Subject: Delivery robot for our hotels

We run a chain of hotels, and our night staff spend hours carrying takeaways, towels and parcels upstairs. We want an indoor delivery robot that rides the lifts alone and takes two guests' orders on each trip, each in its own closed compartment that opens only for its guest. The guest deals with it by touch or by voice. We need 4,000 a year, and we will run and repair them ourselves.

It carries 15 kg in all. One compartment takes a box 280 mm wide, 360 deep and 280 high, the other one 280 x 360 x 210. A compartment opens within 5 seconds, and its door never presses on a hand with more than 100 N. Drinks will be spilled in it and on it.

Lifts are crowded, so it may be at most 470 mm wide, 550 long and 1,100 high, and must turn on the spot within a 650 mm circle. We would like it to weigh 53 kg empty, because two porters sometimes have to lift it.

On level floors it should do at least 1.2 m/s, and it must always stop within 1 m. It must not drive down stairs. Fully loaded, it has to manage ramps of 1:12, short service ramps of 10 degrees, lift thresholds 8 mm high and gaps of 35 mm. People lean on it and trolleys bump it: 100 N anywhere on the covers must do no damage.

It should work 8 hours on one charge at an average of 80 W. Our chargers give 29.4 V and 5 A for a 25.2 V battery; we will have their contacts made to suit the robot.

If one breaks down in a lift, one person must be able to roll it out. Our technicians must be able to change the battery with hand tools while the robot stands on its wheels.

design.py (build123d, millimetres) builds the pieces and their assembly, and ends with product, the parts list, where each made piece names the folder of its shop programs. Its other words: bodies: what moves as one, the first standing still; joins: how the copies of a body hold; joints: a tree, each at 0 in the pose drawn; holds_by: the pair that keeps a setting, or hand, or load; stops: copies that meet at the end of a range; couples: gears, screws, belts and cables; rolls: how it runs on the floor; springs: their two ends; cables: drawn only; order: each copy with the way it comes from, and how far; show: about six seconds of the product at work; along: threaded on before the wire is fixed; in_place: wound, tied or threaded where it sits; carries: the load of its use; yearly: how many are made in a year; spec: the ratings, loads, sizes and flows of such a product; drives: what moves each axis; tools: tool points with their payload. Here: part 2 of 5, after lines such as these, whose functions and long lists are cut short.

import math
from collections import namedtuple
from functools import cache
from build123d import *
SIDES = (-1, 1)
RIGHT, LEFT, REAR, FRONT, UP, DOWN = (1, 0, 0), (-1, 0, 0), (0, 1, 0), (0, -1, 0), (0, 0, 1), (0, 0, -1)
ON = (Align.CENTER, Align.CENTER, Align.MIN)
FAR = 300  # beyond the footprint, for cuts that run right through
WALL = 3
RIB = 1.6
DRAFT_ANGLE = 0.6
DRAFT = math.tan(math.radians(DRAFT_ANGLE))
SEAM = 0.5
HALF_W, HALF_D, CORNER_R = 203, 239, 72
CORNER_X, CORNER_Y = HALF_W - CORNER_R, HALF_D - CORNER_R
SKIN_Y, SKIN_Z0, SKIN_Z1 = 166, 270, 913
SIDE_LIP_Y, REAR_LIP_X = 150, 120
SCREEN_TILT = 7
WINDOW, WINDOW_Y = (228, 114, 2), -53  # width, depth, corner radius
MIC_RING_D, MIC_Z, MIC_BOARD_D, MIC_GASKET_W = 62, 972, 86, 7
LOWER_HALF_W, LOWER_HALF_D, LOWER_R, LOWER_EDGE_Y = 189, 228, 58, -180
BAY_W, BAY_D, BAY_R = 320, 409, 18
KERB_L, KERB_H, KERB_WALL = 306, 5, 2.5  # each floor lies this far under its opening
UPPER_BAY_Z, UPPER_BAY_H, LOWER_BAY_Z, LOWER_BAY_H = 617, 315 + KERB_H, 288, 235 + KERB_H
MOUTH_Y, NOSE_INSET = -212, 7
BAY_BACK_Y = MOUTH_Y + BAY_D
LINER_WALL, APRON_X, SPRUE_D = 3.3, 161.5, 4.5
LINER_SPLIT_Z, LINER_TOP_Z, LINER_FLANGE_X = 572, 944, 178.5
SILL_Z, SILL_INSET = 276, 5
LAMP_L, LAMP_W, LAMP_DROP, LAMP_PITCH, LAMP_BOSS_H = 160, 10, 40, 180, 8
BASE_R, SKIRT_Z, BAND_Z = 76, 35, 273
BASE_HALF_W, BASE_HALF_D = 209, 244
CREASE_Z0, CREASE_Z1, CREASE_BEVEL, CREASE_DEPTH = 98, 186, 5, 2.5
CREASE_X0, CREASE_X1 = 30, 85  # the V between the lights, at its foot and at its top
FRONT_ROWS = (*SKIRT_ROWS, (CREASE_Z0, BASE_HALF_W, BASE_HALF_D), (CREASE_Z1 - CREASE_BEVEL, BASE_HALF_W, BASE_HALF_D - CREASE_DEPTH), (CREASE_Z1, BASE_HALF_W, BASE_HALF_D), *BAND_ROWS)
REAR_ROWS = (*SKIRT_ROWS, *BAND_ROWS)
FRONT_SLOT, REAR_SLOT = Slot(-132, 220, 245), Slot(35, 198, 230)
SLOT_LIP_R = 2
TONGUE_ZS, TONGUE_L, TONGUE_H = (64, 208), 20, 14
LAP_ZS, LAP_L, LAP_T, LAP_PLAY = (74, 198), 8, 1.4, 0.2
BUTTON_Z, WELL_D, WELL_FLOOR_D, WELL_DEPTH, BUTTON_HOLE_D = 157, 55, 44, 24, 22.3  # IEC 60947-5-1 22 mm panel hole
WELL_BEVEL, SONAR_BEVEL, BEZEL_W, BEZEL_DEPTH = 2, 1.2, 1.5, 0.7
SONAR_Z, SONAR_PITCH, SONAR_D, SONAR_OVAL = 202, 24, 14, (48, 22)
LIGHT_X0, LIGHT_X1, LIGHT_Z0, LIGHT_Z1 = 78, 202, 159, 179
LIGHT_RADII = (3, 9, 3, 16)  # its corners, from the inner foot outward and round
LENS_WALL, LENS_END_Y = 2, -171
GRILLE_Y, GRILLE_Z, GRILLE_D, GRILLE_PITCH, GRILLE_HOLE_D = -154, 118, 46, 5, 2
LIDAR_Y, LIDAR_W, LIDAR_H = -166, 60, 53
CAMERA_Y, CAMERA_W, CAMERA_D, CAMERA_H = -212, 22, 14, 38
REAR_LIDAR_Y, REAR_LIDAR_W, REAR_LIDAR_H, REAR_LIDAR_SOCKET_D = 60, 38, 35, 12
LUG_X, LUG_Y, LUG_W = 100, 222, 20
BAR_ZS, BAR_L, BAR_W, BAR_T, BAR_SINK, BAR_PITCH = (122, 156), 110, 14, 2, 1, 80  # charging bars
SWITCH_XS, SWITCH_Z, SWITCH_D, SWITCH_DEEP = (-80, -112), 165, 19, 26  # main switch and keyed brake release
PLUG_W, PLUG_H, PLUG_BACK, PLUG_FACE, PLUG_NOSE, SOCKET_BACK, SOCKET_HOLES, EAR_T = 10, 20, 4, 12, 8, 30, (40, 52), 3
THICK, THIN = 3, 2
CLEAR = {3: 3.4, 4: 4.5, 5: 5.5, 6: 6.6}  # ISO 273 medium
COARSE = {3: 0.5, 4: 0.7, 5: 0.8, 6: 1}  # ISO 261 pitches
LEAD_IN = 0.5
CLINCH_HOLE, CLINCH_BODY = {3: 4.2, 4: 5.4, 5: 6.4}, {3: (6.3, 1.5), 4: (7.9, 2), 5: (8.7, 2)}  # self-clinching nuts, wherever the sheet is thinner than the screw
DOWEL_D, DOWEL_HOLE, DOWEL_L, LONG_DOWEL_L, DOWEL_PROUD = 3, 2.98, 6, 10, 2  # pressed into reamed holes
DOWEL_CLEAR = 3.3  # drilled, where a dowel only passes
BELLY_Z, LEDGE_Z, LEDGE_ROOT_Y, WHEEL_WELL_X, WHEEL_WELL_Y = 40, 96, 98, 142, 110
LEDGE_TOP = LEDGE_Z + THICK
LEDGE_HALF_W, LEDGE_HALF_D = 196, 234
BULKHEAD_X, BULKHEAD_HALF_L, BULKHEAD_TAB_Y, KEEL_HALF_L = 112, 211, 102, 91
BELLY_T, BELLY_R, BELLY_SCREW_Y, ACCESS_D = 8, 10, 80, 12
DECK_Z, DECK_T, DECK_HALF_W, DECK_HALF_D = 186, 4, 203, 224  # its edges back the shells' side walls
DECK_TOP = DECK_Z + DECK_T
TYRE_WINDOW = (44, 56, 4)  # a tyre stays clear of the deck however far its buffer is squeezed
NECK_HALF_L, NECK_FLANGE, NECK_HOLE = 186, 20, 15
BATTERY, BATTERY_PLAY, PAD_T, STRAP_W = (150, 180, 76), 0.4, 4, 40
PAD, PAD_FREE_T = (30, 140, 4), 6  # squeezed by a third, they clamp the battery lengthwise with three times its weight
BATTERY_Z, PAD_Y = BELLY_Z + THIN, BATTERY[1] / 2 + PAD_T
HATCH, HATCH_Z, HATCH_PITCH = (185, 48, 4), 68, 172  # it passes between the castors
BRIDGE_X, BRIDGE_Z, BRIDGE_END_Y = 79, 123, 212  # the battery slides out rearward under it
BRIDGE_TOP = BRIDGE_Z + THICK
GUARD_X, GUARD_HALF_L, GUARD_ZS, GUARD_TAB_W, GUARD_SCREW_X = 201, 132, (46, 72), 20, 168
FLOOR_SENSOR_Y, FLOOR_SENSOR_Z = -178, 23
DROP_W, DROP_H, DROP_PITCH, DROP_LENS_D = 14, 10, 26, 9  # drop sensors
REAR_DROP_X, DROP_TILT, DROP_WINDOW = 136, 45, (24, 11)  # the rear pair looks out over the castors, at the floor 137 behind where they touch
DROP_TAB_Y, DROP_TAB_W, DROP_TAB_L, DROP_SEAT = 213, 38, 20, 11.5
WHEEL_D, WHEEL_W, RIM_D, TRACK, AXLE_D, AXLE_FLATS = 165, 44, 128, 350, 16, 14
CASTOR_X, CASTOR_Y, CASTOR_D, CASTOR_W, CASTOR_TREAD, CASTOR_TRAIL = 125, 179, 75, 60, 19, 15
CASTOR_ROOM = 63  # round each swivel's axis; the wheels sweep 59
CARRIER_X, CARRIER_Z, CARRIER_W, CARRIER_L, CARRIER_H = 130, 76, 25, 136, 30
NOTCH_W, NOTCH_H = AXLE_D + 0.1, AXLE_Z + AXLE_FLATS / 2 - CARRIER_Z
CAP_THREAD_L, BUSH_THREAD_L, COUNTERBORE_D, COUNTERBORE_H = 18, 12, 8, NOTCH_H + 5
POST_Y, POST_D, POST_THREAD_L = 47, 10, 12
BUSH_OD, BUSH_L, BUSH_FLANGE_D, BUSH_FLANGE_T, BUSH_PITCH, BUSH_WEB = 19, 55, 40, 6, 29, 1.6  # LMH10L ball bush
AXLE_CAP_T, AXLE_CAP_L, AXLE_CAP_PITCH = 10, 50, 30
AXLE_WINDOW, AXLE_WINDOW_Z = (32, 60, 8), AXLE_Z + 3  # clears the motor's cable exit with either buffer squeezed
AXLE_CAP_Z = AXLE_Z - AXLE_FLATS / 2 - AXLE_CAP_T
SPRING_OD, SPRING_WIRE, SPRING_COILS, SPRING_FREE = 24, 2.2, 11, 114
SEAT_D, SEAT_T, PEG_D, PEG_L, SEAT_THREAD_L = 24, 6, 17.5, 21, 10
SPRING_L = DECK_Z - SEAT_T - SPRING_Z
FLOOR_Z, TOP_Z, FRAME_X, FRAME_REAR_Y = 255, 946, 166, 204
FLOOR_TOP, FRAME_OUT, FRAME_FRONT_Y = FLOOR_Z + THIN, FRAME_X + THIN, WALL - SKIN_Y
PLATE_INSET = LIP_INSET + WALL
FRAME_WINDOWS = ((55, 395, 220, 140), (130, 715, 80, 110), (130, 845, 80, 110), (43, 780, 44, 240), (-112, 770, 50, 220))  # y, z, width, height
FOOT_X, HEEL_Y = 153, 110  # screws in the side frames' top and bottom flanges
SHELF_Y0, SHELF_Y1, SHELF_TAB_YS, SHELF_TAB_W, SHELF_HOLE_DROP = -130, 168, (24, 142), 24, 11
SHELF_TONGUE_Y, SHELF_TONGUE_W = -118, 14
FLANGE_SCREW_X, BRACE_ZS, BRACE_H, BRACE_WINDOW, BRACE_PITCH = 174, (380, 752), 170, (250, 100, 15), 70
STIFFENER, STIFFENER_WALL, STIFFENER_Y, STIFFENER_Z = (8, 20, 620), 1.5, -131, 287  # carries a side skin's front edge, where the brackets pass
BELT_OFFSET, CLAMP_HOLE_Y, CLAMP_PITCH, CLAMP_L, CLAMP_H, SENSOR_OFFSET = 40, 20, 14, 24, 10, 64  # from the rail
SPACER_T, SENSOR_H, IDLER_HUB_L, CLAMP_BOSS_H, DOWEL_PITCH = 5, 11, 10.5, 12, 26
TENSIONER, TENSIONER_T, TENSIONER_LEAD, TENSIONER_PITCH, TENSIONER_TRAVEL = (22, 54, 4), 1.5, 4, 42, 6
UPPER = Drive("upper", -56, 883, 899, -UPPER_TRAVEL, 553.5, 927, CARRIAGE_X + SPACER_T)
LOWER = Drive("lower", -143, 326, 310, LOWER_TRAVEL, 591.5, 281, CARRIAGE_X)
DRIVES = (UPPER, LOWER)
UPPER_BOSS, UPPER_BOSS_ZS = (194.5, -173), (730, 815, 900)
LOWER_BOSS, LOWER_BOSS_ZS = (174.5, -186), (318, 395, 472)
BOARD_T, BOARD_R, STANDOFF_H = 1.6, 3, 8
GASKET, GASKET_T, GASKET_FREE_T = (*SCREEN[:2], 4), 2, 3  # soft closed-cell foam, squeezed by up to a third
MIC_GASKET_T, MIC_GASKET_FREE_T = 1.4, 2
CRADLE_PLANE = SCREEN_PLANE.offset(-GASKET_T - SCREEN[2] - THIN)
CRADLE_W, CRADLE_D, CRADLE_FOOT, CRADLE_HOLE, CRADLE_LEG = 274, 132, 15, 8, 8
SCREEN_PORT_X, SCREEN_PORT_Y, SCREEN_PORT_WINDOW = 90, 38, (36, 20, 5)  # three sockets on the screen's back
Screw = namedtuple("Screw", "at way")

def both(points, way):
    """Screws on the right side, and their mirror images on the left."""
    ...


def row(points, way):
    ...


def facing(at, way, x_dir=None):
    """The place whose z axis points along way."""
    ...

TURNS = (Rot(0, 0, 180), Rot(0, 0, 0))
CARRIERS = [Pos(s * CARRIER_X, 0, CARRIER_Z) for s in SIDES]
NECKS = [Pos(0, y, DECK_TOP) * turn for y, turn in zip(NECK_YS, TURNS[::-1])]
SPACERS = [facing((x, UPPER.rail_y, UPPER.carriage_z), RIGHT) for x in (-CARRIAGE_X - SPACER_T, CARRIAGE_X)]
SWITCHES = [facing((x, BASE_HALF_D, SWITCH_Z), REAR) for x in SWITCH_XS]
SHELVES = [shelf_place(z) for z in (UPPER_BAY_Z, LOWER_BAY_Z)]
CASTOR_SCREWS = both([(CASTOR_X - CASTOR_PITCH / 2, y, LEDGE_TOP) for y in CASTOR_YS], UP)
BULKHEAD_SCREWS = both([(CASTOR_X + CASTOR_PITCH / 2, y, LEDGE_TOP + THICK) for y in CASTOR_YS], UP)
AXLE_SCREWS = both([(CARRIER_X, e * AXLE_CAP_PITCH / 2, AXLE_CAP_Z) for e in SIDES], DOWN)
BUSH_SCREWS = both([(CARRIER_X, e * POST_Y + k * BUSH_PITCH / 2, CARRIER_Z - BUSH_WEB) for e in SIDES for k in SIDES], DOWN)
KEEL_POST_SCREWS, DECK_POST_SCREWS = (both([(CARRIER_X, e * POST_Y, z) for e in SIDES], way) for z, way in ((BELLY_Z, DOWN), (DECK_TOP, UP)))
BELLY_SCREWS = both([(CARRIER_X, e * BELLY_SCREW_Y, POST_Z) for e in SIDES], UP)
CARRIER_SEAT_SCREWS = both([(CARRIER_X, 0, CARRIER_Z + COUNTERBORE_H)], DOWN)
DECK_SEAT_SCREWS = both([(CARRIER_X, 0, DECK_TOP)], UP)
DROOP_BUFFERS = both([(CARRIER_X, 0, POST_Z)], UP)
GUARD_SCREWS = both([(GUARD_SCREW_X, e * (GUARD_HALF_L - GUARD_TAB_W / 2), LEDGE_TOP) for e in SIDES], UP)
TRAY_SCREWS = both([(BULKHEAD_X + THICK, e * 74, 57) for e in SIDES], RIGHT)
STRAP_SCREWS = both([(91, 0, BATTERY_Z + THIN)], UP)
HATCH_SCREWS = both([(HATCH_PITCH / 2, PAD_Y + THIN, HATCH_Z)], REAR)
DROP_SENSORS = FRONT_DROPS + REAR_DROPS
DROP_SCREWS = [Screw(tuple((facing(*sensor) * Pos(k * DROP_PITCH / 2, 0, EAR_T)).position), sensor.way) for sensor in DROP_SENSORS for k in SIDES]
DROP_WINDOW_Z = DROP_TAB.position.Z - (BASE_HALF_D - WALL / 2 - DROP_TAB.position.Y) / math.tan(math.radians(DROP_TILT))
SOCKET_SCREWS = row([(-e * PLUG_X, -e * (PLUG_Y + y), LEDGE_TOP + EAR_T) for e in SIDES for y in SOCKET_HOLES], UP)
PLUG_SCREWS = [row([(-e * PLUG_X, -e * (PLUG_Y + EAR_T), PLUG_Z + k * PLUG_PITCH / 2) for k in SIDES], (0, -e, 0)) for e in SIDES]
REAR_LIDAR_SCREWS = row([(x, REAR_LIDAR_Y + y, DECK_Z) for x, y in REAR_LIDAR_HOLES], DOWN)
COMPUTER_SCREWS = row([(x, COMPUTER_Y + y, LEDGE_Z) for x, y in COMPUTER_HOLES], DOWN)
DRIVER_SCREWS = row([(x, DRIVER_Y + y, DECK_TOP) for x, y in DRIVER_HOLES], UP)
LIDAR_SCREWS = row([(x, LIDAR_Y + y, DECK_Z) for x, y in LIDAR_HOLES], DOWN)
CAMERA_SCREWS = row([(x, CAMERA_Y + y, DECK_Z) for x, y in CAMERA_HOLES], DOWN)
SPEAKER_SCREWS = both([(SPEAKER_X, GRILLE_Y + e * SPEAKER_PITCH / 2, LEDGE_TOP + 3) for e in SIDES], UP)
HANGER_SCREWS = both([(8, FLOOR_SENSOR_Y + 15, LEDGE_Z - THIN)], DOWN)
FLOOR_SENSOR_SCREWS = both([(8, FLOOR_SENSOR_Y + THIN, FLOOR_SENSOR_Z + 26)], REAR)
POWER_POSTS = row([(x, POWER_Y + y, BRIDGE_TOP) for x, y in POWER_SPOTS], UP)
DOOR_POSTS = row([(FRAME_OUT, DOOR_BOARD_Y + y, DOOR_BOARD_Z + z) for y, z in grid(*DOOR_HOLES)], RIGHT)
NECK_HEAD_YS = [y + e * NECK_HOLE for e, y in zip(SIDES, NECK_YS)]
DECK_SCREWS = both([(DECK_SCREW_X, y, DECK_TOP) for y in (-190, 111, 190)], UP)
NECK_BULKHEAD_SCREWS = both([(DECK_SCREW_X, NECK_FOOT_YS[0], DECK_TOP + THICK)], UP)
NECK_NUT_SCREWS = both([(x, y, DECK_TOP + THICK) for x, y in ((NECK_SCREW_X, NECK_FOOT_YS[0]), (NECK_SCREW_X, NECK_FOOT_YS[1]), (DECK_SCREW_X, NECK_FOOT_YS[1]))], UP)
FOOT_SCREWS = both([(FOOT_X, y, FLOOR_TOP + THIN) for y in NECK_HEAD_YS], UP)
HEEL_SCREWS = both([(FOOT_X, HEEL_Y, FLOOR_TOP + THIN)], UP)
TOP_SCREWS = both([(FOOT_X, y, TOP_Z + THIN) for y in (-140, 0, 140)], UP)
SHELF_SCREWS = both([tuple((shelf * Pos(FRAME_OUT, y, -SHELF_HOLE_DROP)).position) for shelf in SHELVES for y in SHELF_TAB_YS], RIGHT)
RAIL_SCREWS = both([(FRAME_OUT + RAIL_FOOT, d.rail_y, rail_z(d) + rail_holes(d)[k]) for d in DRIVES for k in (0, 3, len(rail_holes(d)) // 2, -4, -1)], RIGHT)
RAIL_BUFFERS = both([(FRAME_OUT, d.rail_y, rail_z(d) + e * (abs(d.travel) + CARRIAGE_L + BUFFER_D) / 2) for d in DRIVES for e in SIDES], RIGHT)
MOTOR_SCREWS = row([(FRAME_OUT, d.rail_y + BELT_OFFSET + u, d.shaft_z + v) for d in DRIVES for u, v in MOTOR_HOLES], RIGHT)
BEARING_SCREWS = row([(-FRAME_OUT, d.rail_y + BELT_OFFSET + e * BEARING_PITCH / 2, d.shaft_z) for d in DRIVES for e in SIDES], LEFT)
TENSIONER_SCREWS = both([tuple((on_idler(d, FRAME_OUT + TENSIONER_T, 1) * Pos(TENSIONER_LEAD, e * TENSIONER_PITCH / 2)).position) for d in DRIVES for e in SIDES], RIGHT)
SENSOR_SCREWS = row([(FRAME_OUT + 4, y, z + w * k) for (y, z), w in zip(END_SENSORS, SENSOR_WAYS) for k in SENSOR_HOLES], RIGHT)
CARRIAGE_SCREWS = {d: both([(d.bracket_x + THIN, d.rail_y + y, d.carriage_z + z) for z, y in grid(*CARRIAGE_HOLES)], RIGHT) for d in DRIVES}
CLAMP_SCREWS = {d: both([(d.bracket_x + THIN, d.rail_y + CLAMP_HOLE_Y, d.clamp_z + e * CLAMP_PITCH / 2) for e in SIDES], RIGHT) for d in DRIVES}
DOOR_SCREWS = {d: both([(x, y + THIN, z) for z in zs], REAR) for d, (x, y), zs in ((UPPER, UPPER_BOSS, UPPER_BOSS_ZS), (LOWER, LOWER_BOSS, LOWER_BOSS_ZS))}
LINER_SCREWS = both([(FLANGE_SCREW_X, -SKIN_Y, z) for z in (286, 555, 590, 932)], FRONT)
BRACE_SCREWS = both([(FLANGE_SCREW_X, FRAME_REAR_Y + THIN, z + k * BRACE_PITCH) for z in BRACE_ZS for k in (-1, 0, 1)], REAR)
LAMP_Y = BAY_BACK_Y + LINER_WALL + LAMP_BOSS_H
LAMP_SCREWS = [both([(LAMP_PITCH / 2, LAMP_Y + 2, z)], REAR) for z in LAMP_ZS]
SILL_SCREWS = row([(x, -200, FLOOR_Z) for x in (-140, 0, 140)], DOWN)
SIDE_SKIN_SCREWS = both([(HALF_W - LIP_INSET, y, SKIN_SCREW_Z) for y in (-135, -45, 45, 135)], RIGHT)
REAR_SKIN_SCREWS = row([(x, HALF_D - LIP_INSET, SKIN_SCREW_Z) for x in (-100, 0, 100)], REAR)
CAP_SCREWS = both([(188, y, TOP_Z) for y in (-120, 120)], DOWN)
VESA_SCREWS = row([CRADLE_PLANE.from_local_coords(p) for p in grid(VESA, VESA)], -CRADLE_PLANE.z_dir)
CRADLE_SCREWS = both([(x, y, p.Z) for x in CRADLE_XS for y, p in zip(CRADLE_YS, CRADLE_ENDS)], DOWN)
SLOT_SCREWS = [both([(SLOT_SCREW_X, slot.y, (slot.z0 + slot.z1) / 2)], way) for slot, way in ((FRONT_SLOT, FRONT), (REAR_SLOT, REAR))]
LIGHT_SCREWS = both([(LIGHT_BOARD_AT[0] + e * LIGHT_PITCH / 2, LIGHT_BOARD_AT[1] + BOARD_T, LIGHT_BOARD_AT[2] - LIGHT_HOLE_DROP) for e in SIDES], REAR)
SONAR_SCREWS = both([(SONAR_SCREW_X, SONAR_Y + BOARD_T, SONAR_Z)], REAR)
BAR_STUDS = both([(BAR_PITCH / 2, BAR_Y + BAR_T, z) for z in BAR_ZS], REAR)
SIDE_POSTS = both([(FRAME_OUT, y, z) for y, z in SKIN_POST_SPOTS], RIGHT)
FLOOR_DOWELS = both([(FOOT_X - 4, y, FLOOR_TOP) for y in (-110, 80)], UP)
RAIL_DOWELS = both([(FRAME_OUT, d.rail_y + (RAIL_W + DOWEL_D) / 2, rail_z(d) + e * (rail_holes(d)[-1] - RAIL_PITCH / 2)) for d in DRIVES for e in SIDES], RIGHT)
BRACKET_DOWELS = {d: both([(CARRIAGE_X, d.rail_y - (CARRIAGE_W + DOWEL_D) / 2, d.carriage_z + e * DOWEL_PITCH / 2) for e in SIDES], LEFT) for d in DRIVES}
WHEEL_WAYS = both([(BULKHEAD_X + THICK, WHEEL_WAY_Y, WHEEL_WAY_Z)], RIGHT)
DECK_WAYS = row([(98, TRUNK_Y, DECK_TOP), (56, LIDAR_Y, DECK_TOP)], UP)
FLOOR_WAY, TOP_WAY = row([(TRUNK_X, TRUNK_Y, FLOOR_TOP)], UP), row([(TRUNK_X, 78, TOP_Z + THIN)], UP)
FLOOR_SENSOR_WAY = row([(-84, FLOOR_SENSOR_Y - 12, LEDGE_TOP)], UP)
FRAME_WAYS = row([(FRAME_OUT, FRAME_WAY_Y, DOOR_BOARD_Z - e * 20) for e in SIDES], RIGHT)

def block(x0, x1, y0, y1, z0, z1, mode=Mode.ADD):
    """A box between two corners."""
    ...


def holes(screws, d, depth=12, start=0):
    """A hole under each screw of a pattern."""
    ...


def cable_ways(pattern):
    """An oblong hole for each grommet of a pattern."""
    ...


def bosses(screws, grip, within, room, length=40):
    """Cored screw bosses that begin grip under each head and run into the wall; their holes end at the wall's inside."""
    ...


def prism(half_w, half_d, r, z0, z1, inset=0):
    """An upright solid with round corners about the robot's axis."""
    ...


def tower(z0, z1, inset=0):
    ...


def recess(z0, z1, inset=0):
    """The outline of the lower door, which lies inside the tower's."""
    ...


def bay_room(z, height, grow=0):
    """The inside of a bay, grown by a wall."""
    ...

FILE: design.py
def liner(z, height, z0, z1, lamp_screws):
    """A seamless tub with an apron round its mouth that follows the inside of the lower door, and a flange each side that borders the door slot."""
    with BuildPart() as tub:
        block(-APRON_X, APRON_X, -HALF_D, -SKIN_Y, z0, z1)
        add(recess(z0, z1, NOSE_INSET + LINER_WALL), mode=Mode.SUBTRACT)
        add(bay_room(z, height, LINER_WALL))
        add(recess(z0, z1, NOSE_INSET), mode=Mode.INTERSECT)
        with BuildSketch(Plane.XY.offset(z0)):  # ahead of the flanges the draft runs the other way
            widest = BAY_W / 2 + LINER_WALL + (SKIN_Y + MOUTH_Y) * DRAFT - 0.1
            for s in SIDES:
                Polygon(*[(s * widest, -SKIN_Y), (s * (widest - (FAR - SKIN_Y) * DRAFT), -FAR), (s * FAR, -SKIN_Y)][::s], align=None)
        extrude(amount=z1 - z0, dir=UP, mode=Mode.SUBTRACT)
        for s in SIDES:
            block(s * (APRON_X + SEAM), s * LINER_FLANGE_X, -SKIN_Y, FRAME_FRONT_Y, z0, z1)
        with BuildSketch(Plane((0, BAY_BACK_Y + LINER_WALL, z + height / 2), z_dir=REAR)):  # the sprue is cut level with the bosses
            Circle(SPRUE_D / 2)
        extrude(amount=LAMP_BOSS_H, taper=1)
        add(bay_room(z, height), mode=Mode.SUBTRACT)
        holes(LINER_SCREWS, CLEAR[3])
        behind = Solid.make_box(BAY_W, 2 * LAMP_BOSS_H, height, Plane((-BAY_W / 2, BAY_BACK_Y + LINER_WALL, z)))
        bosses(lamp_screws, 2, behind, behind)
        with BuildSketch(Plane.XZ.offset(-LAMP_Y)):  # window for the lamp
            with Locations((0, z + height - LAMP_DROP)):
                SlotOverall(LAMP_L + 0.6, LAMP_W + 0.6)
        extrude(amount=2 * LAMP_BOSS_H, mode=Mode.SUBTRACT)
    return tub.part


def mouth():
    """A bay's opening, run along y; origin in the middle of its floor."""
    with BuildPart() as opening:
        with BuildSketch(Plane.XZ):
            RectangleRounded(BAY_W, LOWER_BAY_H, BAY_R, align=(Align.CENTER, Align.MIN))
        extrude(amount=FAR, both=True)
    return opening.part


def kerb_body(inset=0):
    with BuildPart() as body:
        with BuildSketch():
            nose = NOSE_INSET + inset + 0.2
            with Locations((0, -MOUTH_Y)):
                RectangleRounded(2 * (LOWER_HALF_W - nose), 2 * (LOWER_HALF_D - nose), LOWER_R - nose)
            with Locations((0, -inset)):
                Rectangle(BAY_W - 2 * BAY_R if inset else KERB_L, FAR, align=(Align.CENTER, Align.MAX), mode=Mode.INTERSECT)
        extrude(amount=KERB_H - inset, taper=1)
    return body.part


def make_kerb():
    """Bonded across a bay's mouth, it keeps goods and spills out of the doors' way; origin on the floor at the mouth."""
    with BuildPart() as kerb:
        add(kerb_body())
        add(kerb_body(KERB_WALL), mode=Mode.SUBTRACT)
        add(mouth(), mode=Mode.INTERSECT)
    return kerb.part


def make_upper_liner():
    return liner(UPPER_BAY_Z, UPPER_BAY_H, LINER_SPLIT_Z, LINER_TOP_Z, LAMP_SCREWS[0])


def make_lower_liner():
    return liner(LOWER_BAY_Z, LOWER_BAY_H, SILL_Z + SEAM, LINER_SPLIT_Z - SEAM, LAMP_SCREWS[1])


# Base shells

@cache
def base_loft(end, inset=0):
    """One half of the base, front (-1) or rear (1), with draft from the side seam. With an inset it runs past the open sides."""
    rows = list(FRONT_ROWS if end < 0 else REAR_ROWS)
    if inset:
        rows = [(SKIRT_Z - 60, *rows[0][1:]), *rows[1:], (BAND_Z + 60, *rows[-1][1:])]
    with BuildPart() as body:
        for z, half_w, half_d in rows:
            with BuildSketch(Plane.XY.offset(z)) as plan:
                half = [(half_w - inset - y * DRAFT, end * y) for y in (-30 if inset else SEAM / 2, half_d - inset)]
                Polygon(*(half + [(-x, y) for x, y in half[::-1]])[::end], align=None)
                fillet(plan.vertices().group_by(Axis.Y)[0 if end < 0 else -1], BASE_R - inset)
        loft(ruled=True)
    return body.part


@cache
def base_body(end, inset=0):
    """That half with its scanner slot; the front also has the raised V and the well of the stop button."""
    slot = FRONT_SLOT if end < 0 else REAR_SLOT
    with BuildPart() as body:
        add(base_loft(end, inset))
        with BuildSketch(Plane.YZ) as gap:
            y, spread = slot.y - end * inset, (FAR - abs(slot.y)) * DRAFT + inset
            Polygon(*[(y, slot.z1 + inset), (y, slot.z0 - inset), (end * FAR, slot.z0 - spread), (end * FAR, slot.z1 + spread)][::end], align=None)
            fillet(gap.vertices().group_by(Axis.X)[-1 if end < 0 else 0], 2 + inset)
        extrude(amount=FAR, both=True, mode=Mode.SUBTRACT)
        if not inset:
            fillet([e for e in body.edges(Select.NEW) if e.length < 2 * BASE_HALF_W - BASE_R], SLOT_LIP_R)
        if end < 0:
            for depth in (0, CREASE_DEPTH + 1):
                wider = depth * CREASE_BEVEL / CREASE_DEPTH
                with BuildSketch(Plane.XZ.offset(BASE_HALF_D - inset - depth)):
                    half = [(CREASE_X0 + wider, CREASE_Z0), (CREASE_X1 + wider, CREASE_Z1)]
                    Polygon(*half, *[(-x, z) for x, z in half[::-1]], align=None)
            loft(ruled=True)
            flare = (WELL_D - WELL_FLOOR_D) / 2 / WELL_DEPTH
            with Locations(facing((0, WELL_DEPTH + inset - BASE_HALF_D, BUTTON_Z), FRONT)):
                floor_r = WELL_FLOOR_D / 2 + inset * (1 - flare)
                Cone(floor_r, floor_r + 2 * WELL_DEPTH * flare, 2 * WELL_DEPTH, align=ON, mode=Mode.SUBTRACT)
    return body.part


def light_window(side, grow=0):
    """The outline of a light strip, run through the front corner along y, with draft."""
    with BuildPart() as window:
        for y in (BASE_HALF_D + 2, CORNER_Y):
            out = grow + (BASE_HALF_D - y) * DRAFT
            with BuildSketch(Plane.XZ.offset(y)) as outline:
                corners = [(LIGHT_X0 - 1.8 * out, LIGHT_Z0 - out), (LIGHT_X1 - 4 + out, LIGHT_Z0 - out), (LIGHT_X1 + out, LIGHT_Z1 + out), (LIGHT_X0 + 12 - 0.6 * out, LIGHT_Z1 + out)]
                Polygon(*[(side * x, z) for x, z in corners][::side], align=None)
                for (x, z), r in zip(corners, LIGHT_RADII):
                    fillet(outline.vertices().sort_by_distance((side * x, z, 0))[0], r + out)
        loft(ruled=True)
    return window.part


def tongues(grow=0):
    """The outline of the pointed tabs at the side seam."""
    with BuildPart() as tabs:
        with BuildSketch(Plane.YZ):
            for z in TONGUE_ZS:
                Polygon((1, z - TONGUE_H / 2 - grow), (1, z + TONGUE_H / 2 + grow), (-TONGUE_L - grow, z + 2 + grow), (-TONGUE_L - grow, z - 2 - grow), align=None)
        extrude(amount=FAR, both=True)
    return tabs.part


def side_wall(outer, inner, length, z0=0, z1=BAND_Z):
    """A layer of both side walls, between two depths under their outside, that runs forward from the seam and thins with draft."""
    with BuildPart() as layer:
        with BuildSketch(Plane.XY.offset(z0)):
            for s in SIDES:
                corners = [(outer, 1), (inner, 1), (inner - length * DRAFT, -length), (outer + length * DRAFT, -length)]
                Polygon(*[(s * (BASE_HALF_W - depth), y) for depth, y in corners][::s], align=None)
        extrude(amount=z1 - z0, dir=UP)
    return layer.part


def seam_rebate():
    """The room inside the front shell's edge for the rear shell's lap."""
    return side_wall(LAP_T, 2 * WALL, LAP_L + SEAM, LAP_ZS[0] - SEAM, LAP_ZS[1] + SEAM)


def rear_notch():
    """Lets the rear shell slide on past its lidar."""
    with BuildPart() as notch:
        with BuildSketch(Plane.XY.offset(DECK_TOP)):
            half = [(REAR_LIDAR_W / 2 + 2, REAR_SLOT.y - 2 * WALL), (REAR_LIDAR_W / 2 + 1, REAR_LIDAR_Y + REAR_LIDAR_W / 2 + 1)]
            Polygon(*half, *[(-x, y) for x, y in half[::-1]], align=None)
        extrude(amount=REAR_LIDAR_H + 1)
    return notch.part


def scanner_notch():
    """Lets the front shell slide on past the lidar and the camera."""
    with BuildPart() as notch:
        with BuildSketch(Plane.XY.offset(FRONT_SLOT.z0 - 2 * WALL)):
            step = LIDAR_Y - LIDAR_W / 2 - 1
            half = [(CAMERA_W / 2 + 1, CAMERA_Y - CAMERA_D / 2 - 1), (CAMERA_W / 2 + 1.5, step), (LIDAR_W / 2 + 1, step), (LIDAR_W / 2 + 2, FRONT_SLOT.y + 2 * WALL)]
            Polygon(*half, *[(-x, y) for x, y in half[::-1]], align=None)
        extrude(amount=DECK_TOP + LIDAR_H + 1 - FRONT_SLOT.z0 + 2 * WALL)
    return notch.part


def grille():
    """The holes in front of both speakers."""
    spots = [((i + j % 2 / 2) * GRILLE_PITCH, j * GRILLE_PITCH * math.sin(math.radians(60))) for i in range(-5, 6) for j in range(-5, 6)]
    return both([(BASE_HALF_W, GRILLE_Y + y, GRILLE_Z + z) for y, z in spots if math.hypot(y, z) <= GRILLE_D / 2 + 0.1], RIGHT)


def shell_fixings(end):
    """Two lugs that slide under the chassis ledge until their shoulders meet its edge, and holes for two level screws at the back of the slot."""
    root = BASE_HALF_D - WALL + 1
    for s in SIDES:
        for size, z, tip in (((LUG_W, WALL), LEDGE_Z - WALL / 2, LUG_Y), ((RIB + 0.4, 2 * THICK), LEDGE_Z + 1, LEDGE_HALF_D + LAP_PLAY)):
            with BuildSketch(Plane((s * LUG_X, end * root, z), x_dir=RIGHT, z_dir=(0, -end, 0)), mode=Mode.PRIVATE) as section:
                Rectangle(*size)
            extrude(section.sketch, amount=root - tip, taper=DRAFT_ANGLE)
    holes(SLOT_SCREWS[end > 0], CLEAR[4])
    bosses(PLUG_SCREWS[end > 0], EAR_T, base_loft(end, WALL / 2), base_loft(end, WALL - 0.6))


def make_front_shell():
    with BuildPart() as shell:
        add(base_body(-1))
        add(base_body(-1, WALL), mode=Mode.SUBTRACT)
        add([light_window(s) for s in SIDES], mode=Mode.SUBTRACT)
        add([light_window(s, BEZEL_W) - base_loft(-1, BEZEL_DEPTH) for s in SIDES], mode=Mode.SUBTRACT)
        add(tongues(SEAM) & side_wall(-WALL, LAP_T + 2 * LAP_PLAY, 2 * TONGUE_L), mode=Mode.SUBTRACT)
        add(seam_rebate(), mode=Mode.SUBTRACT)
        add(scanner_notch(), mode=Mode.SUBTRACT)
        with BuildSketch(Plane.XZ.offset(BASE_HALF_D)):
            with Locations((0, SONAR_Z)):
                SlotOverall(*SONAR_OVAL)
        extrude(amount=-0.6, mode=Mode.SUBTRACT)
        holes(both([(SONAR_PITCH / 2, -BASE_HALF_D, SONAR_Z)], FRONT), SONAR_D + 0.4)
        holes(row([(0, WELL_DEPTH - BASE_HALF_D, BUTTON_Z)], FRONT), BUTTON_HOLE_D)
        for x, z, d, bevel in ((0, BUTTON_Z, WELL_D, WELL_BEVEL), *[(s * SONAR_PITCH / 2, SONAR_Z, SONAR_D + 1.6, SONAR_BEVEL) for s in SIDES]):
            with Locations(facing((x, -BASE_HALF_D, z), FRONT)):
                Cone(d / 2 - bevel, d / 2 + 3 * bevel, 4 * bevel, mode=Mode.SUBTRACT)
        holes(grille(), GRILLE_HOLE_D, 8)
        bosses(LIGHT_SCREWS + SONAR_SCREWS, BOARD_T, base_loft(-1, WALL / 2), base_loft(-1, WALL - 0.6))
        shell_fixings(-1)
    return shell.part


def make_rear_shell():
    with BuildPart() as shell:
        add(base_body(1))
        add(base_body(1, WALL), mode=Mode.SUBTRACT)
        # The tabs lie outside the front shell's edge and the lap inside it, so the seam can't step either way
        add(tongues() & side_wall(0.02, LAP_T + LAP_PLAY, TONGUE_L + 1))
        add(side_wall(LAP_T + LAP_PLAY, WALL - 0.02, LAP_L, *LAP_ZS))
        add(rear_notch(), mode=Mode.SUBTRACT)
        with BuildSketch(Plane.XZ.offset(-BASE_HALF_D)):  # beds of the charging bars
            with Locations(*[(0, z) for z in BAR_ZS]):
                SlotOverall(BAR_L + 0.6, BAR_W + 0.6)
        extrude(amount=BAR_SINK, mode=Mode.SUBTRACT)
        with BuildSketch(Plane.XZ.offset(-BASE_HALF_D)):  # windows of the drop sensors
            with Locations(*[(s * REAR_DROP_X, DROP_WINDOW_Z) for s in SIDES]):
                SlotOverall(*DROP_WINDOW, rotation=90)
        extrude(amount=2 * WALL, mode=Mode.SUBTRACT)
        holes(BAR_STUDS, CLEAR[3])
        holes(row([place.position for place in SWITCHES], REAR), SWITCH_D + 0.3)
        shell_fixings(1)
    return shell.part


def light_lens(side):
    """A shallow cup that fills its window flush, with a rim behind the shell's wall."""
    with BuildPart() as lens:
        with BuildSketch(Plane.XZ.offset(-LENS_END_Y)):
            with Locations((side * (FAR + LIGHT_X0 - 6) / 2, LIGHT_Z1 + 1.8)):
                Rectangle(FAR - LIGHT_X0 + 6, LIGHT_Z1 - LIGHT_Z0 + 6.5, align=(Align.CENTER, Align.MAX))
        extrude(amount=BASE_R, taper=DRAFT_ANGLE)
        add(base_loft(-1, WALL + 0.05), mode=Mode.INTERSECT)
        add(light_window(side, -0.2) & base_loft(-1))
        add(base_loft(-1, WALL + LENS_WALL), mode=Mode.SUBTRACT)
        add(light_window(side, -LENS_WALL) & base_loft(-1, LENS_WALL), mode=Mode.SUBTRACT)
        block(-FAR, FAR, LENS_END_Y, 0, 0, BAND_Z, Mode.SUBTRACT)
    return lens.part


def make_left_lens():
    return light_lens(-1)


def make_right_lens():
    return light_lens(1)


# Sheet metal

def flange(a, b, out, up, leg, t, angle=90):
    """A bend and its leg on the edge a-b of a plate's inner face: it leaves along out and turns toward up."""
    plane = Plane(origin=a, x_dir=out, z_dir=Vector(out).cross(Vector(up)))

    def rim(r, turn, along=0):
        s, c = math.sin(math.radians(turn)), math.cos(math.radians(turn))
        return r * s + along * c, t - r * c + along * s

    with BuildSketch(plane, mode=Mode.PRIVATE) as section:
        with BuildLine():
            for r in (t, 2 * t):
                ThreePointArc(rim(r, 0), rim(r, angle / 2), rim(r, angle))
            Line(rim(t, 0), rim(2 * t, 0))
            Polyline(rim(t, angle), rim(t, angle, leg), rim(2 * t, angle, leg), rim(2 * t, angle))
        make_face()
    extrude(section.sketch, amount=(Vector(b) - Vector(a)).length, dir=Vector(b) - Vector(a))


def seen_from(place, screws):
    """A screw pattern in the coordinates of the piece that stands at place."""
    plane = Plane(place)
    return [Screw(plane.to_local_coords(Vector(at)), plane.to_local_coords(plane.origin + Vector(way))) for at, way in screws]


def on_side(side, screws):
    return [s for s in screws if s.at[0] * side > 0]


def at_end(end, screws):
    return [s for s in screws if s.at[1] * end > 0]


def ledge(end):
    """Carries two castors; the bulkheads tie the two ledges together. The rear one bridges the battery's way out."""
    with BuildPart() as plate:
        with BuildSketch(Plane.XY.offset(LEDGE_Z)) as outline:
            RectangleRounded(2 * LEDGE_HALF_W, 2 * LEDGE_HALF_D, 64)
            Rectangle(2 * FAR, 2 * WHEEL_WELL_Y, mode=Mode.SUBTRACT)
            Rectangle(2 * WHEEL_WELL_X, 2 * WHEEL_WELL_Y)
            with Locations((0, end * (LEDGE_ROOT_Y - FAR))):
                Rectangle(2 * FAR, 2 * FAR, mode=Mode.SUBTRACT)
            fillet([v for v in outline.vertices() if abs(v.Y) < WHEEL_WELL_Y + 1], 4)
        extrude(amount=THICK)
        if end > 0:
            x, y0, y1 = BRIDGE_X - THICK, LEDGE_ROOT_Y, BRIDGE_END_Y
            block(-x - 3 * THICK - 1, x + 3 * THICK + 1, 0, FAR, LEDGE_Z, LEDGE_TOP, Mode.SUBTRACT)
            block(-x, x, y0, y1, BRIDGE_Z, BRIDGE_TOP)
            for s in SIDES:
                flange((s * x, y0, BRIDGE_Z), (s * x, y1, BRIDGE_Z), (s, 0, 0), DOWN, BRIDGE_Z - LEDGE_TOP - 2 * THICK, THICK)
                flange(*[(s * (x + 2 * THICK), y, LEDGE_TOP + THICK) for y in (y0, y1)], DOWN, (s, 0, 0), THICK, THICK)
                x0, x1 = (s * (REAR_DROP_X + k * DROP_TAB_W / 2) for k in SIDES)  # a tab that tilts the drop sensor
                block(x0 - s * (THICK + 1), s * FAR, BULKHEAD_HALF_L, FAR, LEDGE_Z, LEDGE_TOP, Mode.SUBTRACT)
                block(x0, x1, BULKHEAD_HALF_L, DROP_TAB_Y, LEDGE_Z, LEDGE_TOP)
                flange((x0, DROP_TAB_Y, LEDGE_TOP), (x1, DROP_TAB_Y, LEDGE_TOP), REAR, UP, DROP_TAB_L, THICK, DROP_TILT)
        holes(CASTOR_SCREWS + BULKHEAD_SCREWS, CLEAR[5])
        holes(COMPUTER_SCREWS + GUARD_SCREWS, CLEAR[4])
        holes(POWER_POSTS + SPEAKER_SCREWS + HANGER_SCREWS + DROP_SCREWS + SOCKET_SCREWS, 3)
        holes(DROP_SENSORS, DROP_LENS_D + 0.5)
        cable_ways(FLOOR_SENSOR_WAY)
    return plate.part


def make_front_ledge():
    return ledge(-1)


def make_rear_ledge():
    return ledge(1)


def make_battery_tray():
    """Ties the bulkheads' keels together; the battery slides in on it, between two ears, up to the front wall."""
    with BuildPart() as tray:
        x, y0, y1, z = BULKHEAD_X - 2 * THIN, THIN - PAD_Y, PAD_Y - 2 * THIN, BATTERY_Z
        block(-x, x, y0, y1, BELLY_Z, z)
        flange((-BRIDGE_X, y0, z), (BRIDGE_X, y0, z), FRONT, UP, 42, THIN)
        for s in SIDES:
            flange((s * x, 4 - y1, z), (s * x, y1 - 4, z), (s, 0, 0), UP, 21, THIN)
            flange((s * BRIDGE_X, y1, z), (s * (x - 4), y1, z), REAR, UP, 34, THIN)
        with BuildSketch(Plane.YZ):  # room for the hub motors' leads
            with Locations((0, AXLE_WINDOW_Z)):
                RectangleRounded(*AXLE_WINDOW)
        extrude(amount=FAR, both=True, mode=Mode.SUBTRACT)
        holes(TRAY_SCREWS + STRAP_SCREWS + HATCH_SCREWS, CLINCH_HOLE[4])
    return tray.part


def make_belly_plate():
    """The chassis' floor: it braces both keels, takes knocks from sills for the battery and its leads, and keeps the centre of mass low."""
    with BuildPart() as plate:
        with BuildSketch(Plane.XY.offset(BELLY_Z - BELLY_T)) as outline:
            tail_x, waist_y = CASTOR_X - CASTOR_ROOM, CASTOR_Y - CASTOR_ROOM
            half = [(WHEEL_WELL_X, -LEDGE_ROOT_Y), (WHEEL_WELL_X, waist_y), (tail_x, waist_y), (tail_x, LEDGE_HALF_D)]
            Polygon(*half, *[(-x, y) for x, y in half[::-1]], align=None)
            fillet([v for v in outline.vertices() if abs(v.X) > CASTOR_X or v.Y > CASTOR_Y], BELLY_R)
            fillet([v for v in outline.vertices() if abs(v.X) < CASTOR_X and v.Y < CASTOR_Y], CASTOR_ROOM)
            with GridLocations(2 * CARRIER_X, 0, 2, 1):  # for the screws of posts and axle, to change a wheel
                SlotCenterToCenter(2 * POST_Y, ACCESS_D, rotation=90, mode=Mode.SUBTRACT)
        extrude(amount=BELLY_T)
        holes(STRAP_SCREWS, ACCESS_D, 2 * BELLY_T)  # room for their nuts
        holes(BELLY_SCREWS, 5, 2 * BELLY_T)
    return plate.part


def make_battery_hatch():
    """Shuts the tray behind the battery."""
    with BuildPart() as hatch:
        with BuildSketch():
            RectangleRounded(*HATCH)
            with GridLocations(HATCH_PITCH, 0, 2, 1):
                Circle(CLEAR[4] / 2, mode=Mode.SUBTRACT)
        extrude(amount=THIN)
    return hatch.part

def make_wheel_guard():
    """Spans from ledge to ledge outside a tyre, and keeps the shells' seam off it. Drawn as the right one."""
    with BuildPart() as guard:
        (z0, z1), top, y = GUARD_ZS, LEDGE_Z - 2 * THICK, GUARD_HALF_L - GUARD_TAB_W
        with BuildSketch(Plane.YZ.offset(GUARD_X)) as web:
            half = [(GUARD_HALF_L, z0), (GUARD_HALF_L, top), (y, top), (y, z1)]
            Polygon(*half, *[(-u, v) for u, v in half[::-1]], align=None)
            fillet([v for v in web.vertices() if v.Y < top - 1], 5)
        extrude(amount=THICK)
        for e in SIDES:
            flange((GUARD_X, e * y, top), (GUARD_X, e * GUARD_HALF_L, top), UP, LEFT, GUARD_X - GUARD_SCREW_X + 5, THICK)
        holes(GUARD_SCREWS, CLINCH_HOLE[4])
        for place in TURNS:
            holes(seen_from(place, SPEAKER_SCREWS), CLEAR[4])  # room for their tips
    return guard.part


def make_bulkhead():
    """Its keel carries a wheel's posts and lower stop; the motor's leads pass its window. Drawn as the right one, with holes for both sides."""
    with BuildPart() as bulkhead:
        x0, x1, z0, z1, keel = BULKHEAD_X, BULKHEAD_X + THICK, LEDGE_TOP + 2 * THICK, DECK_Z - 2 * THICK, BELLY_Z + 2 * THICK
        block(x0, x1, -BULKHEAD_HALF_L, BULKHEAD_HALF_L, z0, z1)
        with BuildSketch(Plane.YZ.offset(x0)) as web:
            with Locations((0, DECK_Z)):
                Rectangle(2 * KEEL_HALF_L, DECK_Z - keel, align=(Align.CENTER, Align.MAX))
            fillet(web.vertices().group_by(Axis.Y)[-1], 3)
        extrude(amount=THICK)
        with BuildSketch(Plane.YZ.offset(x0)):
            with Locations((0, AXLE_WINDOW_Z)):
                RectangleRounded(*AXLE_WINDOW)
        extrude(amount=THICK, mode=Mode.SUBTRACT)
        flange((x1, -KEEL_HALF_L, keel), (x1, KEEL_HALF_L, keel), DOWN, RIGHT, WHEEL_WELL_X - x1 - THICK, THICK)
        for e in SIDES:
            flange((x1, e * BULKHEAD_TAB_Y, z0), (x1, e * BULKHEAD_HALF_L, z0), DOWN, RIGHT, 42, THICK)
            flange((x0, e * BULKHEAD_TAB_Y, z1), (x0, e * BULKHEAD_HALF_L, z1), UP, LEFT, 21, THICK)
        holes(BULKHEAD_SCREWS + KEEL_POST_SCREWS + BELLY_SCREWS, CLEAR[5])
        holes(TRAY_SCREWS, CLEAR[4])
        holes(DROOP_BUFFERS, CLINCH_HOLE[4])
        holes(DECK_SCREWS + NECK_BULKHEAD_SCREWS, CLINCH_HOLE[5])
        holes(AXLE_SCREWS, ACCESS_D, 0, BELLY_Z - AXLE_CAP_Z)  # for screws and key, to change a wheel
        for place in TURNS:
            cable_ways(seen_from(place, WHEEL_WAYS))
    return bulkhead.part


def make_deck():
    with BuildPart() as deck:
        add(prism(DECK_HALF_W, DECK_HALF_D, 60, DECK_Z, DECK_TOP))
        with BuildSketch(Plane((0, LEDGE_ROOT_Y, DECK_Z))):  # open over the power board, for a hand at its plugs and fuse
            RectangleRounded(2 * BRIDGE_X, FAR, 12, align=(Align.CENTER, Align.MIN))
        extrude(amount=DECK_T, mode=Mode.SUBTRACT)
        with BuildSketch(Plane.XY.offset(DECK_Z)):
            with GridLocations(TRACK, 0, 2, 1):
                RectangleRounded(*TYRE_WINDOW)
        extrude(amount=DECK_T, mode=Mode.SUBTRACT)
        holes(row([(0, REAR_LIDAR_Y, DECK_TOP)], UP), REAR_LIDAR_SOCKET_D + 0.5)
        holes(DECK_SCREWS + NECK_BULKHEAD_SCREWS + DECK_POST_SCREWS, CLEAR[5])
        holes(NECK_NUT_SCREWS, CLINCH_HOLE[5])
        holes(DRIVER_SCREWS + DECK_SEAT_SCREWS, CLEAR[4])
        holes(LIDAR_SCREWS + REAR_LIDAR_SCREWS + CAMERA_SCREWS, CLEAR[3])
        cable_ways(DECK_WAYS)
    return deck.part


def make_neck_beam():
    """A Z section across the neck, behind each scanner slot; origin under its web's outer face."""
    with BuildPart() as beam:
        z0, z1, x = 2 * THICK, FLOOR_Z - DECK_TOP - 2 * THICK, NECK_HALF_L
        block(-x, x, 0, THICK, z0, z1)
        flange((-x, THICK, z0), (x, THICK, z0), DOWN, REAR, NECK_FLANGE, THICK)
        flange((-x, 0, z1), (x, 0, z1), UP, FRONT, NECK_FLANGE, THICK)
        holes(seen_from(NECKS[0], NECK_BULKHEAD_SCREWS + NECK_NUT_SCREWS), CLEAR[5])
        holes(seen_from(NECKS[0], FOOT_SCREWS), CLINCH_HOLE[5])
        for place, screws in zip(NECKS, SLOT_SCREWS):
            holes(seen_from(place, screws), CLINCH_HOLE[4])
    return beam.part


def make_battery_strap():
    """A hoop across the tray, which the battery slides through."""
    with BuildPart() as strap:
        x, y, top = BATTERY[0] / 2 + BATTERY_PLAY - THIN, STRAP_W / 2, BATTERY_Z + BATTERY[2] + BATTERY_PLAY
        block(-x, x, -y, y, top, top + THIN)
        for s in SIDES:
            flange((s * x, -y, top), (s * x, y, top), (s, 0, 0), DOWN, top - BATTERY_Z - 3 * THIN, THIN)
            flange(*[(s * (x + 2 * THIN), e * y, BATTERY_Z + 2 * THIN) for e in SIDES], DOWN, (s, 0, 0), 19, THIN)
        holes(STRAP_SCREWS, CLEAR[4])
    return strap.part


def make_sensor_hanger():
    with BuildPart() as hanger:
        x, y, z = 15, FLOOR_SENSOR_Y + THIN, LEDGE_Z - 2 * THIN
        block(-x, x, FLOOR_SENSOR_Y, y, FLOOR_SENSOR_Z + 19, z)
        flange((-x, y, z), (x, y, z), UP, REAR, 19, THIN)
        holes(HANGER_SCREWS, CLEAR[3])
        holes(FLOOR_SENSOR_SCREWS, CLEAR[3])
    return hanger.part


def make_axle_cap():
    with BuildPart() as cap:
        with BuildSketch():
            RectangleRounded(CARRIER_W - 5, AXLE_CAP_L, 4)
            with GridLocations(0, AXLE_CAP_PITCH, 1, 2):
                Circle(CLEAR[6] / 2, mode=Mode.SUBTRACT)
        extrude(amount=AXLE_CAP_T)
    return cap.part


def tower_plate(z, way, leg):
    """A plate across the tower, with flanges behind the lips of the three skins."""
    inset, face = PLATE_INSET + 2 * THIN, z + THIN * (way == UP)
    add(tower(z, z + THIN, inset))
    for s in SIDES:
        flange((s * (HALF_W - inset), -SIDE_LIP_Y, face), (s * (HALF_W - inset), SIDE_LIP_Y, face), (s, 0, 0), way, leg, THIN)
    flange((-REAR_LIP_X, HALF_D - inset, face), (REAR_LIP_X, HALF_D - inset, face), REAR, way, leg, THIN)


def make_body_floor():
    with BuildPart() as floor:
        tower_plate(FLOOR_Z, UP, 13)
        holes(FOOT_SCREWS, CLEAR[5])
        holes(HEEL_SCREWS, CLINCH_HOLE[5])
        holes(SIDE_SKIN_SCREWS + REAR_SKIN_SCREWS, CLINCH_HOLE[4])
        holes(SILL_SCREWS, CLEAR[3])
        holes(FLOOR_DOWELS, DOWEL_HOLE)
        cable_ways(FLOOR_WAY)
    return floor.part


def make_top_plate():
    with BuildPart() as top:
        tower_plate(TOP_Z, DOWN, TOP_Z - THIN - SKIN_Z1 - 3)
        with BuildSketch(Plane.XY.offset(TOP_Z)):
            with Locations((0, -70)):
                RectangleRounded(230, 220, 20)
        extrude(amount=THIN, mode=Mode.SUBTRACT)
        holes(TOP_SCREWS, CLEAR[5])
        holes(CAP_SCREWS, CLEAR[3])
        cable_ways(TOP_WAY)
    return top.part


def side_frame(side):
    """A wall of the tower, which carries the shelves inside and the rails, pulleys and belts outside."""
    with BuildPart() as frame:
        x0, x1 = side * FRAME_X, side * FRAME_OUT
        y0, y1, z0, z1 = FRAME_FRONT_Y + 2 * THIN, FRAME_REAR_Y - 2 * THIN, FLOOR_TOP + 2 * THIN, TOP_Z - 2 * THIN
        with BuildSketch(Plane.YZ.offset(min(x0, x1))):
            with Locations((y0, z0)):
                Rectangle(y1 - y0, z1 - z0, align=(Align.MIN, Align.MIN))
            for y, z, w, h in FRAME_WINDOWS:
                with Locations((y, z)):
                    RectangleRounded(w, h, 15, mode=Mode.SUBTRACT)
            for shelf in SHELVES:
                seat = (shelf * Pos(0, SHELF_TONGUE_Y)).position
                with Locations(Location((seat.Y, seat.Z), DRAFT_ANGLE)):
                    Rectangle(SHELF_TONGUE_W + 0.4, THIN + 0.3, align=(Align.CENTER, Align.MIN), mode=Mode.SUBTRACT)
            for drive in DRIVES:
                with Locations((drive.rail_y + BELT_OFFSET, drive.shaft_z)):
                    Circle(7, mode=Mode.SUBTRACT)
        extrude(amount=THIN)
        leg = LINER_FLANGE_X - FRAME_OUT - THIN
        flange((x1, y0, z0 + 16), (x1, y0, z1 - 3), FRONT, (side, 0, 0), leg, THIN)
        flange((x1, y1, z0 + 16), (x1, y1, z1 - 16), REAR, (side, 0, 0), leg, THIN)
        for z, way in ((z0, DOWN), (z1, UP)):
            flange((x0, y0 + 5, z), (x0, y1 - 5, z), way, (-side, 0, 0), 20, THIN)
        holes(FOOT_SCREWS + HEEL_SCREWS, CLEAR[5])
        holes(TOP_SCREWS, CLINCH_HOLE[5])
        holes(SHELF_SCREWS + MOTOR_SCREWS + BEARING_SCREWS, CLEAR[4])
        holes(RAIL_BUFFERS + TENSIONER_SCREWS + SIDE_POSTS, CLINCH_HOLE[4])
        holes(RAIL_SCREWS + SENSOR_SCREWS + DOOR_POSTS + LINER_SCREWS + BRACE_SCREWS, CLINCH_HOLE[3])
        holes(RAIL_DOWELS, DOWEL_HOLE)
        with BuildSketch(Plane.XY.offset(FLOOR_TOP)):
            with Locations(*[(x - side * 5, y) for (x, y, _), _ in on_side(side, FLOOR_DOWELS)]):
                SlotCenterToCenter(10, DOWEL_D + 0.2)
        extrude(amount=THIN, mode=Mode.SUBTRACT)
        cable_ways(FRAME_WAYS)
    return frame.part


def make_left_frame():
    return side_frame(-1)


def make_right_frame():
    return side_frame(1)


def make_shelf():
    """Two tongues rest in the side frames' slots, and four tabs are screwed to them; origin on its underside."""
    with BuildPart() as shelf:
        x = FRAME_X - 2 * THIN
        with BuildSketch():
            with Locations((0, SHELF_Y0)):
                Rectangle(2 * x, SHELF_Y1 - SHELF_Y0, align=(Align.CENTER, Align.MIN))
            with Locations((0, SHELF_TONGUE_Y)):
                RectangleRounded(2 * FRAME_OUT - SEAM, SHELF_TONGUE_W, 1)
            with Locations(*[(s * x, y) for s in SIDES for y in (NECK_HEAD_YS[1], HEEL_Y)]):  # ways for the driver
                SlotCenterToCenter(2 * (x - FOOT_X), 16, mode=Mode.SUBTRACT)
            with Locations((0, (SHELF_Y0 + SHELF_Y1) / 2)):
                with GridLocations(125, 135, 2, 2):
                    RectangleRounded(85, 85, 15, mode=Mode.SUBTRACT)
        extrude(amount=THIN)
        for y, way in ((SHELF_Y0, FRONT), (SHELF_Y1, REAR)):
            flange((4 - x, y, 0), (x - 4, y, 0), way, DOWN, 16, THIN)
        for s in SIDES:
            for y in SHELF_TAB_YS:
                flange((s * x, y - SHELF_TAB_W / 2, 0), (s * x, y + SHELF_TAB_W / 2, 0), (s, 0, 0), DOWN, SHELF_HOLE_DROP + 5, THIN)
        holes(seen_from(SHELVES[0], SHELF_SCREWS), CLINCH_HOLE[4])
    return shelf.part


def make_back_brace():
    """Ties the side frames' rear flanges together, so that the tower can't sway sideways."""
    with BuildPart() as brace:
        with BuildSketch():
            RectangleRounded(2 * LINER_FLANGE_X, BRACE_H, 4)
            RectangleRounded(*BRACE_WINDOW, mode=Mode.SUBTRACT)
            with GridLocations(2 * FLANGE_SCREW_X, BRACE_PITCH, 2, 3):
                Circle(CLEAR[3] / 2, mode=Mode.SUBTRACT)
            with GridLocations(0, 2 * BRACE_PITCH, 1, 2):
                Circle(CLINCH_HOLE[4] / 2, mode=Mode.SUBTRACT)
        extrude(amount=THIN)
    return brace.part


def make_skin_stiffener():
    w, h, length = STIFFENER
    with BuildPart() as tube:
        with BuildSketch():
            RectangleRounded(w, h, STIFFENER_WALL)
            Rectangle(w - 2 * STIFFENER_WALL, h - 2 * STIFFENER_WALL, mode=Mode.SUBTRACT)
        extrude(amount=length)
    return tube.part


def make_tensioner():
    """Carries an idler on a stud at its origin, and slides under two screws that are reached from outside."""
    with BuildPart() as plate:
        with BuildSketch():
            with Locations((TENSIONER_LEAD / 2, 0)):
                RectangleRounded(*TENSIONER)
            with Locations(*[(TENSIONER_LEAD, e * TENSIONER_PITCH / 2) for e in SIDES]):
                SlotCenterToCenter(TENSIONER_TRAVEL, CLEAR[4], mode=Mode.SUBTRACT)
            Circle(2.5, mode=Mode.SUBTRACT)  # for an M5 self-clinching stud
        extrude(amount=TENSIONER_T)
    return plate.part


def slider_tail(drive):
    """The outline of a bracket from its belt clamp to the flag that passes the end sensors, as y and z."""
    y0, y1, half = drive.rail_y + CLAMP_HOLE_Y - 5, drive.rail_y + SENSOR_OFFSET + 3, CLAMP_L / 2 + 1
    return [(y0, drive.clamp_z - half), (y1, drive.clamp_z - half), (y1, drive.clamp_z + half), (y0, drive.clamp_z + half)]


def door_bracket(drive, side):
    """Reaches from the carriage forward through the slot, and turns in a flange behind the door's bosses."""
    (boss_x, boss_y), zs = (UPPER_BOSS, UPPER_BOSS_ZS) if drive is UPPER else (LOWER_BOSS, LOWER_BOSS_ZS)
    y, z0, z1, tail = boss_y + 2 * THIN, zs[0] - 9, zs[-1] + 12, slider_tail(drive)
    if drive is UPPER:
        edge = drive.carriage_z - 17
        outline = [(y, z0), (y + 14, z0), (drive.rail_y - 20, edge), (tail[0][0], edge), *tail[:3], (y, z1)]
    else:
        edge = drive.carriage_z + 17
        outline = [(y, z0), (drive.rail_y, z0), *tail, (tail[0][0], edge), (y + 11, edge), (y + 11, z1), (y, z1)]
    turn = 1 if boss_x > drive.bracket_x else -1
    inside = side * (drive.bracket_x + THIN * (turn > 0))
    with BuildPart() as bracket:
        with BuildSketch(Plane.YZ.offset(side * (drive.bracket_x + THIN / 2))) as web:
            Polygon(*outline, align=None)
            fillet([v for v in web.vertices() if v.X > y + 1], 2)
        extrude(amount=THIN / 2, both=True)
        flange((inside, y, z0), (inside, y, z1), FRONT, (side * turn, 0, 0), 9, THIN)
        holes(CARRIAGE_SCREWS[drive] + CLAMP_SCREWS[drive] + DOOR_SCREWS[drive], CLEAR[3])
        holes(BRACKET_DOWELS[drive], DOWEL_HOLE)
    return bracket.part


def make_upper_left_bracket():
    return door_bracket(UPPER, -1)


def make_upper_right_bracket():
    return door_bracket(UPPER, 1)


def make_lower_left_bracket():
    return door_bracket(LOWER, -1)


def make_lower_right_bracket():
    return door_bracket(LOWER, 1)


def make_bracket_spacer():
    """Lifts the upper bracket over the lower door's drive; origin at the carriage's middle."""
    tail = [(y - UPPER.rail_y, z - UPPER.carriage_z) for y, z in slider_tail(UPPER)]
    lower_dowel, upper_dowel = seen_from(SPACERS[1], on_side(1, BRACKET_DOWELS[UPPER]))
    with BuildPart() as spacer:
        with BuildSketch() as outline:
            Polygon((-19, -17), (16, -17), (16, tail[0][1]), *tail[1:3], (-19, tail[2][1]), align=None)
            fillet(outline.vertices(), 3)
        extrude(amount=SPACER_T)
        holes(seen_from(SPACERS[1], CARRIAGE_SCREWS[UPPER] + CLAMP_SCREWS[UPPER]), 3.6)
        holes([lower_dowel], DOWEL_HOLE)  # holds the spacer on its bracket
        holes([upper_dowel], DOWEL_CLEAR)  # only keeps it from turning: the bracket alone sets the dowels' pitch
    return spacer.part


def make_screen_cradle():
    """Backs the whole screen and presses it against its gasket; a flange stiffens each side."""
    with BuildPart() as cradle:
        with BuildSketch(CRADLE_PLANE):
            Rectangle(CRADLE_W, CRADLE_D)
            with Locations(*[(k * SCREEN_PORT_X, SCREEN_PORT_Y) for k in (-1, 0, 1)]):
                RectangleRounded(*SCREEN_PORT_WINDOW, mode=Mode.SUBTRACT)
        extrude(amount=THIN)
        for e in SIDES:
            a, b = (CRADLE_PLANE.from_local_coords((s * CRADLE_W / 2, e * CRADLE_D / 2, THIN * (e < 0))) for s in SIDES)
            flange(a, b, CRADLE_PLANE.y_dir * e, CRADLE_PLANE.z_dir * -e, CRADLE_FOOT, THIN, SCREEN_TILT)
            a, b = (CRADLE_PLANE.from_local_coords((e * CRADLE_W / 2, s * (CRADLE_D / 2 - 4 * THIN))) for s in SIDES)
            flange(a, b, (e, 0, 0), -CRADLE_PLANE.z_dir, CRADLE_LEG, THIN)
        holes(VESA_SCREWS, CLEAR[4], start=-1)
        holes(CRADLE_SCREWS, CLEAR[3], start=-1)
    return cradle.part


def make_charging_bar():
    with BuildPart() as bar:
        with BuildSketch():
            SlotOverall(BAR_L, BAR_W)
            with GridLocations(BAR_PITCH, 0, 2, 1):
                Circle(1.5, mode=Mode.SUBTRACT)  # for M3 self-clinching studs
        extrude(amount=BAR_T)
    return bar.part


def make_battery_pad():
    with BuildPart() as pad:
        with BuildSketch():
            RectangleRounded(*PAD)
        extrude(amount=PAD_FREE_T)
    return pad.part


def make_screen_gasket():
    with BuildPart() as gasket:
        with BuildSketch():
            RectangleRounded(*GASKET)
            RectangleRounded(*WINDOW, mode=Mode.SUBTRACT)
        extrude(amount=GASKET_FREE_T)
    return gasket.part


def make_microphone_gasket():
    with BuildPart() as gasket:
        Cylinder(MIC_BOARD_D / 2, MIC_GASKET_FREE_T, align=ON)
        Hole(MIC_BOARD_D / 2 - MIC_GASKET_W)
    return gasket.part


# Turned, milled and small moulded pieces

def make_wheel_carrier():
    """Origin in the middle of its underside; the hub motor's axle lies with its flats in the notch, between two ball bushes."""
    with BuildPart() as carrier:
        Box(CARRIER_W, CARRIER_L, CARRIER_H, align=ON)
        with GridLocations(0, 2 * POST_Y, 1, 2):
            Hole(BUSH_OD / 2)
        chamfer(carrier.edges().filter_by(GeomType.CIRCLE).group_by(Axis.Z)[0], LEAD_IN)
        Box(CARRIER_W, NOTCH_W, NOTCH_H, align=ON, mode=Mode.SUBTRACT)
        clamp, bushes, seat = (seen_from(CARRIERS[1], on_side(1, screws)) for screws in (AXLE_SCREWS, BUSH_SCREWS, CARRIER_SEAT_SCREWS))
        for screws, d, length in ((clamp, 6, CARRIER_Z - AXLE_CAP_Z + CAP_THREAD_L), (bushes, 4, BUSH_WEB + BUSH_THREAD_L)):
            holes(screws, d - COARSE[d], 2 * CARRIER_H)
            holes(screws, d, length)
        holes(seat, CLEAR[4], CARRIER_H)
        holes(seat, COUNTERBORE_D, 0, -CARRIER_H)
    return carrier.part


def make_spring_seat():
    with BuildPart() as seat:
        Cylinder(SEAT_D / 2, SEAT_T, align=ON)
        Cylinder(PEG_D / 2, SEAT_T + PEG_L, align=ON)
        chamfer(seat.edges().sort_by(Axis.Z)[-1], 2 * LEAD_IN)
        Hole(3.3 / 2)
        holes([Screw((0, 0, 0), DOWN), Screw((0, 0, SEAT_T + PEG_L), UP)], 4, SEAT_THREAD_L)
    return seat.part


def make_wheel_spring():
    with BuildPart() as spring:
        Cylinder(SPRING_OD / 2, SPRING_L, align=ON)
        Hole(SPRING_OD / 2 - SPRING_WIRE)
    return spring.part
